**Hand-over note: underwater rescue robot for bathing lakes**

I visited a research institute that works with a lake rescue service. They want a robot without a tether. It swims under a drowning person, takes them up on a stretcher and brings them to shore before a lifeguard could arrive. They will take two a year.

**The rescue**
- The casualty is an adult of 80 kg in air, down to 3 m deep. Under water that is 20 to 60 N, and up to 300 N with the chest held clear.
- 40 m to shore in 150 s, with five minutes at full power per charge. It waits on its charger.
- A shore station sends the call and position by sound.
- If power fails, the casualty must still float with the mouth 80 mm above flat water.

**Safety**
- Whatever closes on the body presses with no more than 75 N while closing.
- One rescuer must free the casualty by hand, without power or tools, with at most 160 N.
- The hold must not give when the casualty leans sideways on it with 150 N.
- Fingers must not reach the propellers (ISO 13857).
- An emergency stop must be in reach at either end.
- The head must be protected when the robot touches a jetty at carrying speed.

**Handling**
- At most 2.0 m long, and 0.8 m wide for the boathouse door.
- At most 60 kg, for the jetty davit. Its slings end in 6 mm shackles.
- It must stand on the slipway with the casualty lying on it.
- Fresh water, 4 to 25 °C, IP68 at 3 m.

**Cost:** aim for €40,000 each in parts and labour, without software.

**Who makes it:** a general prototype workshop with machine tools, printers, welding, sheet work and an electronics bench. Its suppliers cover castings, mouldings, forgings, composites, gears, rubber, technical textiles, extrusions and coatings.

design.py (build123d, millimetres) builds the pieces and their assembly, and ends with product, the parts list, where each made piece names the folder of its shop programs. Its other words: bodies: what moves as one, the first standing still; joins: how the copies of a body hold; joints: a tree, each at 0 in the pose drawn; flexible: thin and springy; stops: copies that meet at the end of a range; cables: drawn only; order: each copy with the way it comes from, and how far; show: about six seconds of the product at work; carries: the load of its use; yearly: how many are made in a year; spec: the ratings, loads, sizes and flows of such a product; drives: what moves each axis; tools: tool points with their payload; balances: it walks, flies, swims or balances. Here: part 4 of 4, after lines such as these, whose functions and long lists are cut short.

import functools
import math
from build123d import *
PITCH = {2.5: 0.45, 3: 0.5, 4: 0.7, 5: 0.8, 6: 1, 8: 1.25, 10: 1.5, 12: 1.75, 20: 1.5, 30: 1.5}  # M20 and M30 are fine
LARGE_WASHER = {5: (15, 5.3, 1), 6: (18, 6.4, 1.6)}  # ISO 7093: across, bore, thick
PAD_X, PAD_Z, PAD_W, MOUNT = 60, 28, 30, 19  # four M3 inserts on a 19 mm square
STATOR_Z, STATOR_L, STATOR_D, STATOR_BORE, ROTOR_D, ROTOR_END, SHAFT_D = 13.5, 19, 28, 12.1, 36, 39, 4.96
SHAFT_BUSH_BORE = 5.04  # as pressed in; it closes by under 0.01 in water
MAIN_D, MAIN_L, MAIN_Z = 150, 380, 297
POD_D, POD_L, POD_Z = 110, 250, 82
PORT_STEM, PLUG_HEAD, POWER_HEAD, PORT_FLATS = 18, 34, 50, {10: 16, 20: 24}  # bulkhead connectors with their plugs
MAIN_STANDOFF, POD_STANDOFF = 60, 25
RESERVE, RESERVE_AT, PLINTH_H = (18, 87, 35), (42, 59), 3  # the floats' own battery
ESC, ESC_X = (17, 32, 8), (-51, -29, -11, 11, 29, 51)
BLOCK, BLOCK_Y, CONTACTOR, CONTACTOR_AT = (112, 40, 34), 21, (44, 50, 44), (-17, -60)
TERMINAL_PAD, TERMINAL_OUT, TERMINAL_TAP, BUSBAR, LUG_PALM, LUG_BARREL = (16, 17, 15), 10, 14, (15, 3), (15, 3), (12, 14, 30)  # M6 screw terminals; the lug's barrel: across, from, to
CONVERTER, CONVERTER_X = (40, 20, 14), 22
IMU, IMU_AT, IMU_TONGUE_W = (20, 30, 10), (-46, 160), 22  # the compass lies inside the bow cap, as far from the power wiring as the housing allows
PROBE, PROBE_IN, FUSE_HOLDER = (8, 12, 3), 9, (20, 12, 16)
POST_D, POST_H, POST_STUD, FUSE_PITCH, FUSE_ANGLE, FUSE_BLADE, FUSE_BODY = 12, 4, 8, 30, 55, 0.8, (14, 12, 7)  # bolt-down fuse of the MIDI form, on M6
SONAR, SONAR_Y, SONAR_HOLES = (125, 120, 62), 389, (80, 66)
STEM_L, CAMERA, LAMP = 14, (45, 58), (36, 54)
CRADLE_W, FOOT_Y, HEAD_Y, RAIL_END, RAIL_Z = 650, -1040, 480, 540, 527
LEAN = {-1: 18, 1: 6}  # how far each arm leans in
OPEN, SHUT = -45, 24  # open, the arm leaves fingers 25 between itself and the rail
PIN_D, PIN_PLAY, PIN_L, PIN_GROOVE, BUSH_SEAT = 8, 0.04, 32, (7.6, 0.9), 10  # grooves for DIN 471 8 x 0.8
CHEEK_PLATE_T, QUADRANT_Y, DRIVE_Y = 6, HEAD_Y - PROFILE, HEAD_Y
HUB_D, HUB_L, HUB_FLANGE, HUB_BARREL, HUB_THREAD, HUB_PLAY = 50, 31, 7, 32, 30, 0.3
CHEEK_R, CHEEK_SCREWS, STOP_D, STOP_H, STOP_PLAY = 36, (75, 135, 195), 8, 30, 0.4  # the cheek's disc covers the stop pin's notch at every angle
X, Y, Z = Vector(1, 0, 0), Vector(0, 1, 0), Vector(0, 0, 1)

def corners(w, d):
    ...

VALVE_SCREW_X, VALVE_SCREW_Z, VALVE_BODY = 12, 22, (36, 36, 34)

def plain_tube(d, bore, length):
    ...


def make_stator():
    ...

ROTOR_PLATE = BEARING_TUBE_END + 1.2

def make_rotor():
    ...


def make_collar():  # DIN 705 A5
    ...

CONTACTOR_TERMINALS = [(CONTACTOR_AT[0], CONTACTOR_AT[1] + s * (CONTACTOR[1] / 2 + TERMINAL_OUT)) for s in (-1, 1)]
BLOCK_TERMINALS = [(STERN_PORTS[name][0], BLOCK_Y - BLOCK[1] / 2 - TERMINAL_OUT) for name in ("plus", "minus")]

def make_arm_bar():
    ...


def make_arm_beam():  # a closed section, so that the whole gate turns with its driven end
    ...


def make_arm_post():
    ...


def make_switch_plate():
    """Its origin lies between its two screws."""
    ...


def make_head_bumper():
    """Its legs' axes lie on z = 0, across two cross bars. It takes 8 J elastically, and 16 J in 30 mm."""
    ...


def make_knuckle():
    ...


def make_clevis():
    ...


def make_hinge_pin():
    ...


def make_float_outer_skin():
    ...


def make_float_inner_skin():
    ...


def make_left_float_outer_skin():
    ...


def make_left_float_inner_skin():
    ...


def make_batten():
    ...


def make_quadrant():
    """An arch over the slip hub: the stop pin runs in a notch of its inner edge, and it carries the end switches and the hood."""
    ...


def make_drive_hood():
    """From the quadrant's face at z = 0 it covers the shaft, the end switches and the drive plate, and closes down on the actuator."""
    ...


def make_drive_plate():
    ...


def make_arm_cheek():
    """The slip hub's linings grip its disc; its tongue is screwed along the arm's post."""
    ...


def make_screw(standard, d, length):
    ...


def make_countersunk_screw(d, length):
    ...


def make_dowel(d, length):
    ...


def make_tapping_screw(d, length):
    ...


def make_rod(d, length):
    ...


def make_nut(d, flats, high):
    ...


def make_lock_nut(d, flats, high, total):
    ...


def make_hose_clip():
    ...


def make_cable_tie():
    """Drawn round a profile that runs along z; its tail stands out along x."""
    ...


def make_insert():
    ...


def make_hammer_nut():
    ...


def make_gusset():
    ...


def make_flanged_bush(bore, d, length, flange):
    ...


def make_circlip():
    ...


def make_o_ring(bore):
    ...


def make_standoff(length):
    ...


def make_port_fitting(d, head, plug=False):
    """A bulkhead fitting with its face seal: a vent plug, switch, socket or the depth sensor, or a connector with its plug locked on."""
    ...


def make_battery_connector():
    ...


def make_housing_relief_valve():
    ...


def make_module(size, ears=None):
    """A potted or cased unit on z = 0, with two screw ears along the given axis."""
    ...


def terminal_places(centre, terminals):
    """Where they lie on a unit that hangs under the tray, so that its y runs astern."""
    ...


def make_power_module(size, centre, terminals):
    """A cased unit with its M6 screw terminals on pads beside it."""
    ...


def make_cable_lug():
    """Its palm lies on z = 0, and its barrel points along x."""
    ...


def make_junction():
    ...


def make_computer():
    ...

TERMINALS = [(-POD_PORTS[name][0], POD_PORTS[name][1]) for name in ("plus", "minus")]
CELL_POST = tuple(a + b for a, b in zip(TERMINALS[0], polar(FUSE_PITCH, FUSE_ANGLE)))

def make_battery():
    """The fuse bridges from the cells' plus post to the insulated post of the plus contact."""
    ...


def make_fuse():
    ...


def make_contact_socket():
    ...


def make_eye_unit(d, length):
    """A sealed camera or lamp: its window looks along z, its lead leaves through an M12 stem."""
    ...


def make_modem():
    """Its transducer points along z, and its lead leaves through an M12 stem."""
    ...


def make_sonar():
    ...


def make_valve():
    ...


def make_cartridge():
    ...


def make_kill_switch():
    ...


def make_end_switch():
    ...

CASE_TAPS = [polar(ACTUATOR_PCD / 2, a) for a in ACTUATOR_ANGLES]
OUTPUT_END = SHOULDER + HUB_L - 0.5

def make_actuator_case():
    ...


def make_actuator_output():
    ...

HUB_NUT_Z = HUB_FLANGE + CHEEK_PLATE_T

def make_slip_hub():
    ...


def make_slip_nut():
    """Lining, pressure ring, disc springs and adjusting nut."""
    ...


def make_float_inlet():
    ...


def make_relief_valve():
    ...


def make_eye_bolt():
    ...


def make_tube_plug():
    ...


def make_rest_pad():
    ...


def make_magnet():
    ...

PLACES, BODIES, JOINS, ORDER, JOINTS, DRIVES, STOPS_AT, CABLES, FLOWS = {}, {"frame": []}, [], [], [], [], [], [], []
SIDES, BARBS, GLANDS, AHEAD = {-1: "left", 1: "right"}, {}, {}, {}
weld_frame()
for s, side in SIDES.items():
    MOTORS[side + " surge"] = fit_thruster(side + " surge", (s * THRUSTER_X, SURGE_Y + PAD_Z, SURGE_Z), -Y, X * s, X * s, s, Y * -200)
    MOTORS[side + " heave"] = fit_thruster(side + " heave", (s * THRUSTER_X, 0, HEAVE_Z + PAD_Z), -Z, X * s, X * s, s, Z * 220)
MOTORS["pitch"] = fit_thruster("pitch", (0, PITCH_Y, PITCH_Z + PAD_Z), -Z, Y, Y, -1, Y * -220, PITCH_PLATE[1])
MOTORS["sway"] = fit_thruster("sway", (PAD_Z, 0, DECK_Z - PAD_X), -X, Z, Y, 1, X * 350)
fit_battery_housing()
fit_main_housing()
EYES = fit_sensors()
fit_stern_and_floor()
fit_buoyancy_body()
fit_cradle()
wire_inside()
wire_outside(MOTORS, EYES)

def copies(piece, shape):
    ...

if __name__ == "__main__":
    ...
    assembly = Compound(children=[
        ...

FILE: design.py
        *copies("Head bumper", make_head_bumper()),  # Head bumper
        *copies("Switch plate", make_switch_plate()),  # Switch plate
        *copies("Arm beam", make_arm_beam()),  # Arm beam
        *copies("Arm bar", make_arm_bar()),  # Arm bar
        *copies("Arm post", make_arm_post()),  # Arm post
        *copies("Knuckle", make_knuckle()),  # Knuckle
        *copies("Clevis", make_clevis()),  # Clevis
        *copies("Hinge pin", make_hinge_pin()),  # Hinge pin
        *copies("Float outer skin", make_float_outer_skin()),  # Float outer skin
        *copies("Float inner skin", make_float_inner_skin()),  # Float inner skin
        *copies("Left float outer skin", make_left_float_outer_skin()),  # Left float outer skin
        *copies("Left float inner skin", make_left_float_inner_skin()),  # Left float inner skin
        *copies("Batten", make_batten()),  # Batten
        *copies("Quadrant", make_quadrant()),  # Quadrant
        *copies("Arm cheek", make_arm_cheek()),  # Arm cheek
        *copies("Drive plate", make_drive_plate()),  # Drive plate
        *copies("Drive hood", make_drive_hood()),  # Drive hood
        *copies("Actuator case", make_actuator_case()),  # Actuator case
        *copies("Actuator output", make_actuator_output()),  # Actuator output
        *copies("Slip hub", make_slip_hub()),  # Slip hub
        *copies("Slip nut", make_slip_nut()),  # Slip nut
        *copies("Stator", make_stator()),  # Stator
        *copies("Rotor", make_rotor()),  # Rotor
        *copies("Shaft bush", make_flanged_bush(SHAFT_BUSH_BORE, 7, 5, 11)),  # Shaft bush
        *copies("Collar", make_collar()),  # Collar
        *copies("Speed controller", make_module(ESC)),  # Speed controller
        *copies("Distribution block", make_power_module(BLOCK, (0, BLOCK_Y), BLOCK_TERMINALS)),  # Distribution block
        *copies("Contactor", make_power_module(CONTACTOR, CONTACTOR_AT, CONTACTOR_TERMINALS)),  # Contactor
        *copies("Converter 12 V", make_module(CONVERTER)),  # Converter 12 V
        *copies("Converter 5 V", make_module(CONVERTER)),  # Converter 5 V
        *copies("Computer", make_computer()),  # Computer
        *copies("Attitude sensor", make_module(IMU)),  # Attitude sensor
        *copies("Leak probe", make_module(PROBE)),  # Leak probe
        *copies("Battery", make_battery()),  # Battery
        *copies("Fuse", make_fuse()),  # Fuse
        *copies("Contact socket", make_contact_socket()),  # Contact socket
        *copies("Cable lug", make_cable_lug()),  # Cable lug
        *copies("Reserve battery", make_module(RESERVE, (Y, 3.2))),  # Reserve battery
        *copies("Fuse holder", make_module(FUSE_HOLDER)),  # Fuse holder
        *copies("Penetrator", make_port_fitting(10, PLUG_HEAD, plug=True)),  # Penetrator
        *copies("Sensor penetrator", make_port_fitting(10, PLUG_HEAD, plug=True)),  # Sensor penetrator
        *copies("Power connector", make_port_fitting(20, POWER_HEAD, plug=True)),  # Power connector
        *copies("Battery connector", make_battery_connector()),  # Battery connector
        *copies("Housing relief valve", make_housing_relief_valve()),  # Housing relief valve
        *copies("Data socket", make_port_fitting(10, 20)),  # Data socket
        *copies("Vent plug", make_port_fitting(10, 14)),  # Vent plug
        *copies("Main switch", make_port_fitting(10, 22)),  # Main switch
        *copies("Charge socket", make_port_fitting(10, 20)),  # Charge socket
        *copies("Depth sensor", make_port_fitting(10, 12)),  # Depth sensor
        *copies("Long standoff", make_standoff(MAIN_STANDOFF)),  # Long standoff
        *copies("Short standoff", make_standoff(POD_STANDOFF)),  # Short standoff
        *copies("Sonar", make_sonar()),  # Sonar
        *copies("Modem", make_modem()),  # Modem
        *copies("Camera", make_eye_unit(*CAMERA)),  # Camera
        *copies("Lamp", make_eye_unit(*LAMP)),  # Lamp
        *copies("Kill switch", make_kill_switch()),  # Kill switch
        *copies("End switch", make_end_switch()),  # End switch
        *copies("Junction", make_junction()),  # Junction
        *copies("Gas valve", make_valve()),  # Gas valve
        *copies("Gas cartridge", make_cartridge()),  # Gas cartridge
        *copies("Float inlet", make_float_inlet()),  # Float inlet
        *copies("Relief valve", make_relief_valve()),  # Relief valve
        *copies("Gusset", make_gusset()),  # Gusset
        *copies("Hammer nut", make_hammer_nut()),  # Hammer nut
        *copies("Hinge bush", make_flanged_bush(PIN_D, BUSH_SEAT, 5.5, 15)),  # Hinge bush
        *copies("Hose clip", make_hose_clip()),  # Hose clip
        *copies("Cable tie", make_cable_tie()),  # Cable tie
        *copies("Stop pin", make_dowel(STOP_D, 14)),  # Stop pin
        *copies("Circlip", make_circlip()),  # Circlip
        *copies("Eye bolt", make_eye_bolt()),  # Eye bolt
        *copies("Magnet", make_magnet()),  # Magnet
        *copies("Rest pad", make_rest_pad()),  # Rest pad
        *copies("Tube plug", make_tube_plug()),  # Tube plug
        *copies("Insert", make_insert()),  # Insert
        *copies("Set screw M3x3", make_rod(3, 3)),  # Set screw M3x3
        *copies("Rod M3x170", make_rod(3, 170)),  # Rod M3x170
        *copies("Lock nut M3", make_lock_nut(3, 5.5, 2.4, 4)),  # Lock nut M3
        *copies("Lock nut M4", make_lock_nut(4, 7, 3.2, 5)),  # Lock nut M4
        *copies("Lock nut M5", make_lock_nut(5, 8, 4.7, 6.2)),  # Lock nut M5
        *copies("Lock nut M6", make_lock_nut(6, 10, 5.2, 7)),  # Lock nut M6
        *copies("Thin nut M10", make_nut(10, 16, 5)),  # Thin nut M10
        *copies("Thin nut M12", make_nut(12, 18, 6)),  # Thin nut M12
        *copies("Gland nut M20", make_nut(20, 24, 3)),  # Gland nut M20
        *copies("Washer M5", plain_tube(10, 5.3, 1)),  # Washer M5
        *copies("Large washer M5", plain_tube(*LARGE_WASHER[5])),  # Large washer M5
        *copies("Large washer M6", plain_tube(*LARGE_WASHER[6])),  # Large washer M6
        *copies("Main O-ring", make_o_ring(MAIN_D - 12)),  # Main O-ring
        *copies("Battery O-ring", make_o_ring(POD_D - 12)),  # Battery O-ring
        *copies("Tapping screw 2.9x13", make_tapping_screw(2.9, 13)),  # Tapping screw 2.9x13
        *copies("Button screw M3x6", make_screw("ISO7380", 3, 6)),  # Button screw M3x6
        *copies("Tapping screw 2.9x9.5", make_tapping_screw(2.9, 9.5)),  # Tapping screw 2.9x9.5
        *copies("Button screw M3x8", make_screw("ISO7380", 3, 8)),  # Button screw M3x8
        *copies("Button screw M5x16", make_screw("ISO7380", 5, 16)),  # Button screw M5x16
        *copies("Cap screw M5x35", make_screw("ISO4762", 5, 35)),  # Cap screw M5x35
        *copies("Tapping screw 2.2x6.5", make_tapping_screw(2.2, 6.5)),  # Tapping screw 2.2x6.5
        *copies("Button screw M4x10", make_screw("ISO7380", 4, 10)),  # Button screw M4x10
        *copies("Button screw M4x12", make_screw("ISO7380", 4, 12)),  # Button screw M4x12
        *copies("Button screw M4x16", make_screw("ISO7380", 4, 16)),  # Button screw M4x16
        *copies("Cap screw M5x20", make_screw("ISO4762", 5, 20)),  # Cap screw M5x20
        *copies("Button screw M6x20", make_screw("ISO7380", 6, 20)),  # Button screw M6x20
        *copies("Button screw M5x8", make_screw("ISO7380", 5, 8)),  # Button screw M5x8
        *copies("Button screw M5x10", make_screw("ISO7380", 5, 10)),  # Button screw M5x10
        *copies("Button screw M5x12", make_screw("ISO7380", 5, 12)),  # Button screw M5x12
        *copies("Button screw M6x16", make_screw("ISO7380", 6, 16)),  # Button screw M6x16
        *copies("Button screw M5x25", make_screw("ISO7380", 5, 25)),  # Button screw M5x25
        *copies("Button screw M5x35", make_screw("ISO7380", 5, 35)),  # Button screw M5x35
        *copies("Cap screw M6x35", make_screw("ISO4762", 6, 35)),  # Cap screw M6x35
        *copies("Button screw M6x35", make_screw("ISO7380", 6, 35)),  # Button screw M6x35
        *copies("Button screw M3x20", make_screw("ISO7380", 3, 20)),  # Button screw M3x20
        *copies("Cap screw M3x50", make_screw("ISO4762", 3, 50)),  # Cap screw M3x50
        *copies("Cap screw M6x90", make_screw("ISO4762", 6, 90)),  # Cap screw M6x90
        *copies("Countersunk screw M5x16", make_countersunk_screw(5, 16)),  # Countersunk screw M5x16
    ])


def made(folder, material, finish, **more):
    return {"folder": folder, "material": material, "finish": finish, **more}


def standard(name):
    return {"bought": name, "material": "stainless steel 316", "finish": "stainless steel"}


def unit(name, material, finish, grams, threads=()):
    return {"bought": name, "material": material, "finish": finish, "grams": grams, **({"threads": threads} if threads else {})}


def thread(male, d, start, end):
    return {"male": male, "d": d, "pitch": PITCH[d], "from": list(start), "to": list(end)}


def terminal_threads(centre, terminals):
    return [thread(False, 6, (x, y, z), (x, y, z - TERMINAL_TAP)) for x, y, z in terminal_places(centre, terminals)]


def penetrator(gland):
    return unit(f"bulkhead connector M10 with face seal, and keyed wet-mate plug with cable gland for {gland}", "aluminium", "red anodised aluminium", 16, [thread(True, 10, (0, 0, 0), (0, 0, -PORT_STEM))])


def standoff(length, grams):
    return unit(f"male-female hexagon standoff M3 x {length} + 6, 5.5 across flats, brass", "brass", "brass", grams, [thread(True, 3, (0, 0, -0.75), (0, 0, -6)), thread(False, 3, (0, 0, length), (0, 0, length - 6))])


def spin(turns, *kinds):
    """The propellers of these kinds turn so far ahead."""
    return {name: way * 360 * turns for name, way in AHEAD.items() if name.endswith(kinds)}


def arms(angle):
    return {side + " arm": angle - LEAN[s] for s, side in SIDES.items()}


ARM_ACTUATOR = "sealed rotary servo actuator 64 x 110, 14.8 V 30 W, planetary 200:1, 15 N m, endless, with driver, position output, cable gland and power-off brake that holds 40 N m"
POWER_CONNECTOR = "single-pole bulkhead connector M20 x 1.5 with face seal, 200 A, and keyed wet-mate plug with cable gland for 35 mm2"

product = {
    "name": "Autonomous underwater rescue robot",
    "yearly": 2,
    "pieces": {
        "Side hoop": made("side_hoop", "stainless steel 316", "stainless steel"),
        "Post": made("post", "stainless steel 316", "stainless steel"),
        "Cross tube": made("cross_tube", "stainless steel 316", "stainless steel"),
        "Top tube": made("top_tube", "stainless steel 316", "stainless steel"),
        "Thruster plate": made("thruster_plate", "stainless steel 316", "stainless steel"),
        "Tab": made("tab", "stainless steel 316", "stainless steel"),
        "Floor plate": made("floor_plate", "stainless steel 316", "stainless steel"),
        "Deck": made("deck", "stainless steel 316", "stainless steel"),
        "Hanger": made("hanger", "stainless steel 316", "stainless steel"),
        "Pitch plate": made("pitch_plate", "stainless steel 316", "stainless steel"),
        "Lifting lug": made("lifting_lug", "stainless steel 316", "stainless steel"),
        "Trim weight": made("trim_weight", "stainless steel 316", "stainless steel"),
        "Buoyancy body": made("buoyancy_body", "foam", "#e0d83c paint"),  # closed-cell polyurethane of 0.19 g/cm3, sheathed in glass cloth and yellow epoxy
        "Duct": made("duct", "PVC", "black plastic"),
        "Foam plug": made("foam_plug", "PVC", "grey plastic"),
        "Camera seat": made("camera_seat", "PA12", "black plastic"),
        "Nozzle": made("nozzle", "PA12", "black plastic"),
        "Thruster base": made("thruster_base", "PA12", "black plastic"),
        "Nose cone": made("nose_cone", "PA12", "black plastic"),
        "Left propeller": made("left_propeller", "PA12", "black plastic"),
        "Right propeller": made("right_propeller", "PA12", "black plastic"),
        "Guard": made("guard", "PA12", "black plastic"),
        "Main tube": made("main_tube", "aluminium 6061-T6", "black anodised aluminium"),
        "Main port cap": made("main_port_cap", "aluminium 6061-T6", "black anodised aluminium"),
        "Main vent cap": made("main_vent_cap", "aluminium 6061-T6", "black anodised aluminium"),
        "Main saddle": made("main_saddle", "acetal (POM)", "black plastic"),
        "Main yoke": made("main_yoke", "acetal (POM)", "black plastic"),
        "Tray": made("tray", "PA12", "white plastic"),
        "Heat block": made("heat_block", "aluminium 6061-T6", "aluminium"),
        "Controller clamp": made("controller_clamp", "aluminium 5052-H32", "aluminium"),
        "Control board": made("control_board", "FR4", "green plastic"),
        "Firing board": made("firing_board", "FR4", "green plastic"),
        "Busbar": made("busbar", "copper", "tin"),
        "Battery tube": made("battery_tube", "aluminium 6061-T6", "grey anodised aluminium"),
        "Battery port cap": made("battery_port_cap", "aluminium 6061-T6", "black anodised aluminium"),
        "Battery blind cap": made("battery_blind_cap", "aluminium 6061-T6", "black anodised aluminium"),
        "Battery saddle": made("battery_saddle", "acetal (POM)", "black plastic"),
        "Battery yoke": made("battery_yoke", "acetal (POM)", "black plastic"),
        "Battery cup": made("battery_cup", "PA12", "white plastic"),
        "Ahead bracket": made("ahead_bracket", "stainless steel 316", "stainless steel"),
        "Upward bracket": made("upward_bracket", "stainless steel 316", "stainless steel"),
        "Rail": made("rail", "aluminium 6063-T6", "aluminium"),
        "Cross bar": made("cross_bar", "aluminium 6063-T6", "aluminium"),
        "Hinge rail": made("hinge_rail", "aluminium 6063-T6", "aluminium"),
        "Head rail": made("head_rail", "aluminium 6063-T6", "aluminium"),
        "Clamp block": made("clamp_block", "acetal (POM)", "white plastic"),
        "Clamp cap": made("clamp_cap", "acetal (POM)", "white plastic"),
        "Leg support": made("leg_support", "PP", "#d6dc1e plastic"),
        "Back board": made("back_board", "PVC", "#e0d83c plastic"),
        "Back cushion": made("back_cushion", "foam", "#e0d83c foam"),
        "Head rest": made("head_rest", "foam", "#e0d83c foam"),  # firm and open-celled: it floods, so it doesn't upset the trim
        "Shoulder wedge": made("shoulder_wedge", "foam", "#e0d83c foam"),  # closed-celled, like the cushion: its 8 N balance the drives at the head end
        "Head bumper": made("head_bumper", "aluminium 5052-H32", "aluminium"),
        "Switch plate": made("switch_plate", "aluminium 5052-H32", "aluminium"),
        "Arm beam": made("arm_beam", "aluminium 6061-T6", "aluminium"),
        "Arm bar": made("arm_bar", "aluminium 6063-T6", "aluminium"),
        "Arm post": made("arm_post", "aluminium 6063-T6", "aluminium"),
        "Knuckle": made("knuckle", "aluminium 6061-T6", "aluminium"),
        "Clevis": made("clevis", "aluminium 6061-T6", "aluminium"),
        "Hinge pin": made("hinge_pin", "stainless steel 316", "stainless steel"),
        "Float outer skin": made("float_outer_skin", "fabric", "#e2ea32 fabric"),  # all four skins: gas-tight polyurethane-coated nylon, cut flat and welded over a form
        "Float inner skin": made("float_inner_skin", "fabric", "#e2ea32 fabric"),
        "Left float outer skin": made("left_float_outer_skin", "fabric", "#e2ea32 fabric"),
        "Left float inner skin": made("left_float_inner_skin", "fabric", "#e2ea32 fabric"),
        "Batten": made("batten", "aluminium 5052-H32", "aluminium"),
        "Quadrant": made("quadrant", "aluminium 6061-T6", "aluminium"),
        "Arm cheek": made("arm_cheek", "stainless steel 316", "stainless steel"),
        "Drive plate": made("drive_plate", "aluminium 6061-T6", "aluminium"),
        "Drive hood": made("drive_hood", "PA12", "black plastic"),
        "Actuator case": unit(ARM_ACTUATOR, "aluminium", "black anodised aluminium", 800, [thread(False, 5, (*p, 0), (*p, -12)) for p in CASE_TAPS]),
        "Actuator output": unit(ARM_ACTUATOR, "stainless steel 316", "stainless steel", 120, [thread(False, 6, (0, 0, OUTPUT_END), (0, 0, OUTPUT_END - 17))]),
        "Slip hub": unit("friction slip hub 50, 15 to 30 N m, bore 14 with keyway, stainless, with its lining", "stainless steel 316", "stainless steel", 190, [thread(True, HUB_THREAD, (0, 0, HUB_NUT_Z), (0, 0, HUB_L))]),
        "Slip nut": unit("adjusting nut M30 x 1.5 of slip hub 50, with disc springs, pressure ring and friction lining, set to 28 N m", "stainless steel 316", "stainless steel", 110, [thread(False, HUB_THREAD, (0, 0, 10), (0, 0, 17))]),
        "Stator": unit("flooded brushless outrunner motor 2816, 490 KV, 16 V 22 A 350 W, potted", "copper", "copper", 62),
        "Rotor": unit("flooded brushless outrunner motor 2816, 490 KV, 16 V 22 A 350 W, potted", "stainless steel", "stainless steel", 68, [thread(False, 3, (s * MOUNT / 2, 0, ROTOR_END), (s * MOUNT / 2, 0, ROTOR_PLATE)) for s in SIDES]),
        "Shaft bush": unit("flanged plain bush 5 x 7 x 5, flange 11, PPS bearing plastic for use under water, pv 1.3 MPa m/s dry", "filled PPS plastic with solid lubricant", "dark grey plastic", 0.25),
        "Collar": unit("shaft collar DIN 705 A5, stainless A4", "stainless steel 316", "stainless steel", 2.6, [thread(False, 3, (5, 0, 0), (2.5, 0, 0))]),
        "Speed controller": unit("brushless speed controller 7 to 26 V 30 A, reversing, with heat spreader and thermal pad", "FR4", "blue plastic", 16),
        "Distribution block": unit("fused two-pole power distribution block 32 V 200 A, with six blade fuses of 30 A and one of 10 A, M6 terminals", "brass", "black plastic", 190, terminal_threads((0, BLOCK_Y), BLOCK_TERMINALS)),
        "Contactor": unit("sealed contactor 200 A, coil 12 V 3 W, M6 terminals", "PBT-GF30", "black plastic", 190, terminal_threads(CONTACTOR_AT, CONTACTOR_TERMINALS)),
        "Converter 12 V": unit("DC-DC converter module 14.8 V to 12 V 8 A, fused", "aluminium", "aluminium", 35),
        "Converter 5 V": unit("DC-DC converter module 14.8 V to 5 V 5 A, fused", "aluminium", "aluminium", 30),
        "Computer": unit("single-board computer 85 x 56, 5 V 4 W, Ethernet and four USB", "FR4", "green plastic", 60),
        "Attitude sensor": unit("attitude and heading sensor, serial, 5 V 0.4 W", "aluminium", "orange plastic", 14),
        "Leak probe": unit("leak sensor probe 5 V", "FR4", "white plastic", 1),
        "Battery": unit("lithium-ion battery pack 4S7P 14.8 V 21 Ah 180 A, with thermistor, serial fuel gauge and current signal, and a protection board whose enable input and 11.2 V cut-off switch both its main and its auxiliary output",
                        "lithium cells", "blue plastic", 1450, [thread(True, 6, (*p, POST_H), (*p, POST_H + POST_STUD)) for p in (*TERMINALS, CELL_POST)]),
        "Reserve battery": unit("lithium primary battery 15 V 1.5 Ah, five CR123A cells with PTC protection, cased, with leads and plug", "lithium cells", "black plastic", 100),
        "Fuse": unit("bolt-down fuse MIDI 32 V 175 A, for M6", "copper", "red plastic", 5),
        "Contact socket": unit("louvred high-current contact socket for an 8 mm pin, 200 A, silver-plated, insulated, with M6 thread", "brass", "silver", 28, [thread(False, 6, (0, 0, 0), (0, 0, POST_STUD + 2))]),
        "Cable lug": unit("crimp cable lug 35 mm2, M6, tinned copper, with heat-shrink sleeve", "copper", "tin", 13),
        "Fuse holder": unit("mini blade fuse 32 V 10 A in its holder", "PA6", "black plastic", 6),
        "Penetrator": penetrator("5.5 to 6.5 mm; 3 poles of 26 A, or up to 8 of 10 A"),
        "Sensor penetrator": penetrator("4 to 5 mm; up to 8 poles of 10 A"),
        "Power connector": unit(POWER_CONNECTOR + "; potted 35 mm2 tail inside", "aluminium", "black rubber", 85, [thread(True, 20, (0, 0, 0), (0, 0, -PORT_STEM))]),
        "Battery connector": unit(POWER_CONNECTOR + "; 8 mm contact pin inside", "aluminium", "black rubber", 97, [thread(True, 20, (0, 0, 0), (0, 0, -PORT_STEM))]),
        "Housing relief valve": unit("pressure relief valve M20 x 1.5 with face seal, bore 12, opens outward at 0.7 bar", "aluminium", "black anodised aluminium", 30, [thread(True, 20, (0, 0, 0), (0, 0, -PORT_STEM))]),
        "Data socket": unit("USB bulkhead socket 5 V with sealing cap, M10 with face seal", "aluminium", "black plastic", 14, [thread(True, 10, (0, 0, 0), (0, 0, -PORT_STEM))]),
        "Vent plug": unit("vent plug M10 with face seal", "aluminium", "black anodised aluminium", 9, [thread(True, 10, (0, 0, 0), (0, 0, -PORT_STEM))]),
        "Main switch": unit("rotary bulkhead switch 24 V 5 A, M10 with face seal", "aluminium", "black anodised aluminium", 14, [thread(True, 10, (0, 0, 0), (0, 0, -PORT_STEM))]),
        "Charge socket": unit("two-pole bulkhead socket 24 V 10 A with sealing cap, M10 with face seal", "brass", "black plastic", 20, [thread(True, 10, (0, 0, 0), (0, 0, -PORT_STEM))]),
        "Depth sensor": unit("pressure sensor 30 bar, I2C, 5 V, M10 with face seal", "aluminium", "red anodised aluminium", 10, [thread(True, 10, (0, 0, 0), (0, 0, -PORT_STEM))]),
        "Long standoff": standoff(MAIN_STANDOFF, 13.3),
        "Short standoff": standoff(POD_STANDOFF, 4.4),
        "Sonar": unit("imaging sonar, 130 degrees, 12 V 15 W", "aluminium", "black plastic", 980, [thread(False, 4, (x, y, 0), (x, y, 9)) for x, y in corners(*SONAR_HOLES)]),
        "Modem": unit("acoustic modem and USBL beacon, serial, 12 V 6 W", "aluminium", "black plastic", 300, [thread(True, 12, (0, 0, 0), (0, 0, -STEM_L))]),
        "Camera": unit("underwater camera, USB, 5 V 1.5 W", "aluminium", "black anodised aluminium", 150, [thread(True, 12, (0, 0, 0), (0, 0, -STEM_L))]),
        "Lamp": unit("underwater LED lamp 12 V 10 W", "aluminium", "black anodised aluminium", 100, [thread(True, 12, (0, 0, 0), (0, 0, -STEM_L))]),
        "Kill switch": unit("magnetic pull-out stop switch 12 V 1 A, potted", "acetal (POM)", "red plastic", 25, [thread(True, 12, (0, 0, 0), (0, 0, -STEM_L))]),
        "End switch": unit("reed switch sensor M8, 5 V, potted", "stainless steel 316", "stainless steel", 8, [thread(True, 8, (0, 0, 0), (0, 0, CHEEK_PLATE_T))]),
        "Junction": unit("potted eight-way junction with two keyed wet-mate plugs and cable glands, 24 V 10 A", "PA6", "black plastic", 70),
        "Gas valve": unit("potted solenoid inflator valve 12 V 8 W, 1/2-20 UNF, with throttle, check valve and pull cord for firing by hand", "aluminium", "dark grey paint", 230,
                          [{"male": False, "d": 12.7, "pitch": 1.27, "from": [0, 0, 0], "to": [0, 0, 12]}]
                          + [thread(False, 4, (s * VALVE_SCREW_X, -VALVE_BODY[1] / 2, VALVE_SCREW_Z), (s * VALVE_SCREW_X, VALVE_BODY[1] / 2, VALVE_SCREW_Z)) for s in SIDES]),
        "Gas cartridge": unit("CO2 cartridge 60 g, 1/2-20 UNF", "steel", "#a82a22 paint", 250, [{"male": True, "d": 12.7, "pitch": 1.27, "from": [0, 0, 0], "to": [0, 0, 12]}]),
        "Float inlet": unit("weld-in inlet elbow for 6 mm hose", "TPU", "black plastic", 8),
        "Relief valve": unit("weld-in relief and dump valve with pull cord, 14 kPa", "TPU", "black plastic", 18),
        "Gusset": unit("corner bracket 20 x 20 for profile 20, die-cast", "aluminium A380", "aluminium", 7),

        "Hammer nut": unit("hammer nut for profile 20, slot 6, M5, stainless", "stainless steel 304", "stainless steel", 1, [thread(False, 5, (0, 0, 1.3), (0, 0, -3.1))]),
        "Hinge bush": unit("flanged plain bush 8 x 10 x 5.5, flange 15, acetal, for use under water", "acetal (POM)", "dark grey plastic", 0.37),
        "Hose clip": unit("P-clip for 6 mm, hole 5.2, nylon", "PA6", "black plastic", 0.5),
        "Cable tie": {**unit("cable tie 3.6 x 140, nylon, 180 N", "pa66", "natural white nylon", 0.71), "flexible": True},
        "Stop pin": standard("ISO2338 8x14"),
        "Circlip": {**unit("shaft circlip DIN 471 8 x 0.8, groove 7.6 x 0.9, stainless", "stainless spring steel 301", "stainless steel", 0.2), "flexible": True},
        "Eye bolt": unit("ring screw M6, eye 16, stainless A4", "stainless steel 316", "stainless steel", 27, [thread(True, 6, (0, 0, 0), (0, 0, -13))]),
        "Magnet": {"bought": "MAGNET 6x4"},
        "Rest pad": {"bought": "FOOT 16x3"},
        "Tube plug": unit("ribbed plug for round tube 20 x 2", "LDPE", "black plastic", 2),
        "Insert": {"bought": "INSERT M3x5"},
        "Set screw M3x3": standard("ISO4026 M3x3"),
        "Rod M3x170": standard("ROD M3x170"),
        "Lock nut M3": standard("ISO10511 M3"),
        "Lock nut M4": standard("ISO10511 M4"),
        "Lock nut M5": standard("ISO7040 M5"),
        "Lock nut M6": standard("ISO7040 M6"),
        "Thin nut M10": standard("ISO4035 M10"),
        "Thin nut M12": standard("ISO4035 M12"),
        "Gland nut M20": unit("hex lock nut M20x1.5, 24 across flats, 3 high", "brass", "nickel", 5.3, [thread(False, 20, (0, 0, 0), (0, 0, 3))]),
        "Washer M5": standard("ISO7089 M5"),
        "Large washer M5": unit("large washer ISO7093 M5, 15 x 1, stainless A4", "stainless steel 316", "stainless steel", 1.2),
        "Large washer M6": unit("large washer ISO7093 M6, 18 x 1.6, stainless A4", "stainless steel 316", "stainless steel", 2.8),
        "Main O-ring": {"bought": "ORING 138x3", "material": "rubber NBR"},
        "Battery O-ring": {"bought": "ORING 98x3", "material": "rubber NBR"},
        "Tapping screw 2.9x13": standard("TAPPING 2.9x13"),
        "Button screw M3x6": standard("ISO7380 M3x6"),
        "Tapping screw 2.9x9.5": standard("TAPPING 2.9x9.5"),
        "Button screw M3x8": standard("ISO7380 M3x8"),
        "Button screw M5x16": standard("ISO7380 M5x16"),
        "Cap screw M5x35": standard("ISO4762 M5x35"),
        "Tapping screw 2.2x6.5": standard("TAPPING 2.2x6.5"),
        "Button screw M4x10": standard("ISO7380 M4x10"),
        "Button screw M4x12": standard("ISO7380 M4x12"),
        "Button screw M4x16": standard("ISO7380 M4x16"),
        "Cap screw M5x20": standard("ISO4762 M5x20"),
        "Button screw M6x20": standard("ISO7380 M6x20"),
        "Button screw M5x8": standard("ISO7380 M5x8"),
        "Button screw M5x10": standard("ISO7380 M5x10"),
        "Button screw M5x12": standard("ISO7380 M5x12"),
        "Button screw M6x16": standard("ISO7380 M6x16"),
        "Button screw M5x25": standard("ISO7380 M5x25"),
        "Button screw M5x35": standard("ISO7380 M5x35"),
        "Cap screw M6x35": standard("ISO4762 M6x35"),
        "Button screw M6x35": standard("ISO7380 M6x35"),
        "Button screw M3x20": standard("ISO7380 M3x20"),
        "Cap screw M3x50": standard("ISO4762 M3x50"),
        "Cap screw M6x90": standard("ISO4762 M6x90"),
        "Countersunk screw M5x16": standard("ISO10642 M5x16"),
    },
    "bodies": BODIES,
    "joins": JOINS,  # the frame is TIG welded; screws in metal that have no lock nut go in with threadlocker
    "joints": JOINTS,
    "drives": DRIVES,
    "stops": STOPS_AT,
    "balances": True,  # it swims
    "tools": [{"on": "Back board-1", "at": [0, 0, RAIL_Z], "payload_kg": 80}],  # the casualty's mass; the robot lifts it only in water, where it weighs 20 to 60 N
    "carries": [{"on": ["Back board-1"], "newtons": 785},  # the same casualty, when the robot stands on land
                {"on": ["Cross bar-4", "Cross bar-5"], "newtons": 170}, {"on": ["Cross bar-6"], "newtons": 80}],  # and the legs' share of that weight, on the overhang
    # The main switch enables the pack's protection board, which switches both of its outputs and cuts both at 11.2 V. The charge socket feeds the pack through the same board, and the robot waits on its charger.
    # 14.8 V, 159 A at the drives' peak (6 x 25.7 + 2 x 2.5): battery, fuse of 175 A, plug-in contacts, two 35 mm2 leads through 200 A connectors, lugs, contactor, busbar, distribution block.
    #     From the block, six 2.5 mm2 pairs, each fused at 30 A, go to the 30 A speed controllers; each feeds its motor by a three-core lead and takes its pulse from the control board.
    #     A pair fused at 10 A goes by the "arms" plug and the junction to both actuators, with their pulses and position signals; their own drivers lift their brakes.
    # 14.8 V, 6 A: the pack's auxiliary output, fused at 10 A, feeds both converters by the "battery status" plug, and not through the contactor.
    #     That plug also brings the pack's voltage and current to the control board, and its fuel gauge to the computer: the robot refuses a call under half charge, and fires the floats at a fifth.
    # 12 V, 8 A: converter, to the control board. Each branch has its own fuse: two lamps (0.85 A each) and the sonar (1.3 A), which MOSFETs keep off until a call comes, the modem (0.5 A),
    #     the microcontroller, the firing board, and the contactor's coil (0.25 A), which lies in series with all four kill switches. Any one cuts thrusters and actuators, whose brakes then hold.
    #     A flip-flop keeps the contactor open when the switch is put back; the controller sees the stop, sets all pulses to neutral, and closes it again only on the operator's reset.
    # 12 V, 1.4 A: the firing board feeds each gas valve (0.7 A, with its own fuse and MOSFET) from that rail or from the reserve battery (15 V at rest, 12 V under that load), which no switch or cut-out interrupts.
    #     Its own watchdog fires both floats if the control board falls silent on a mission, and a rescuer can fire each by the pull cord on its valve.
    # 5 V, 5 A: converter, to the computer, and by USB to the three cameras and the data socket. The sonar is on Ethernet; serial leads go to the attitude sensor, the modem, the fuel gauge
    #     and, through a divider for 3.3 V, the control board. The modem brings the call, the casualty's position, the robot's own fix, the recall and the reset from the shore station.
    # 5 V, 0.1 A: the microcontroller module's regulator, for the depth sensor (fused), both leak probes and, by the "cradle" plug and the junction, the four end switches.
    # Gas: each cartridge, its valve, a yellow 6 mm hose, the float's inlet; 28 g fill a float's 11.6 litres at 3 m, and the relief valve vents the rest at 14 kPa. Both floats lift 228 N.
    "cables": CABLES,
    "order": ORDER,
    "show": [
        {"move": {**arms(OPEN), **spin(3, "surge")}, "seconds": 1.5},  # it opens the arms and swims under the casualty
        {"move": spin(3, "sway"), "seconds": 0.7, "steady": True},  # it lines the board up with the back
        {"move": spin(2, "heave", "pitch"), "seconds": 0.8, "steady": True},  # it rises until the board meets the back, and holds the bed level
        {"move": arms(SHUT), "seconds": 1.5},  # the arms shut, and then the floats are fired
        {"move": spin(7, "surge", "heave", "pitch"), "seconds": 1.5, "steady": True},  # it surfaces and makes for the shore
    ],
    "spec": {"grams": 42000,
             "volts": 14.8, "ip": 68, "flows": FLOWS,
             "loads": [{"joint": side + " arm", "newton_metres": 23} for side in SIDES.values()]},  # the casualty leans on a float with 150 N
}
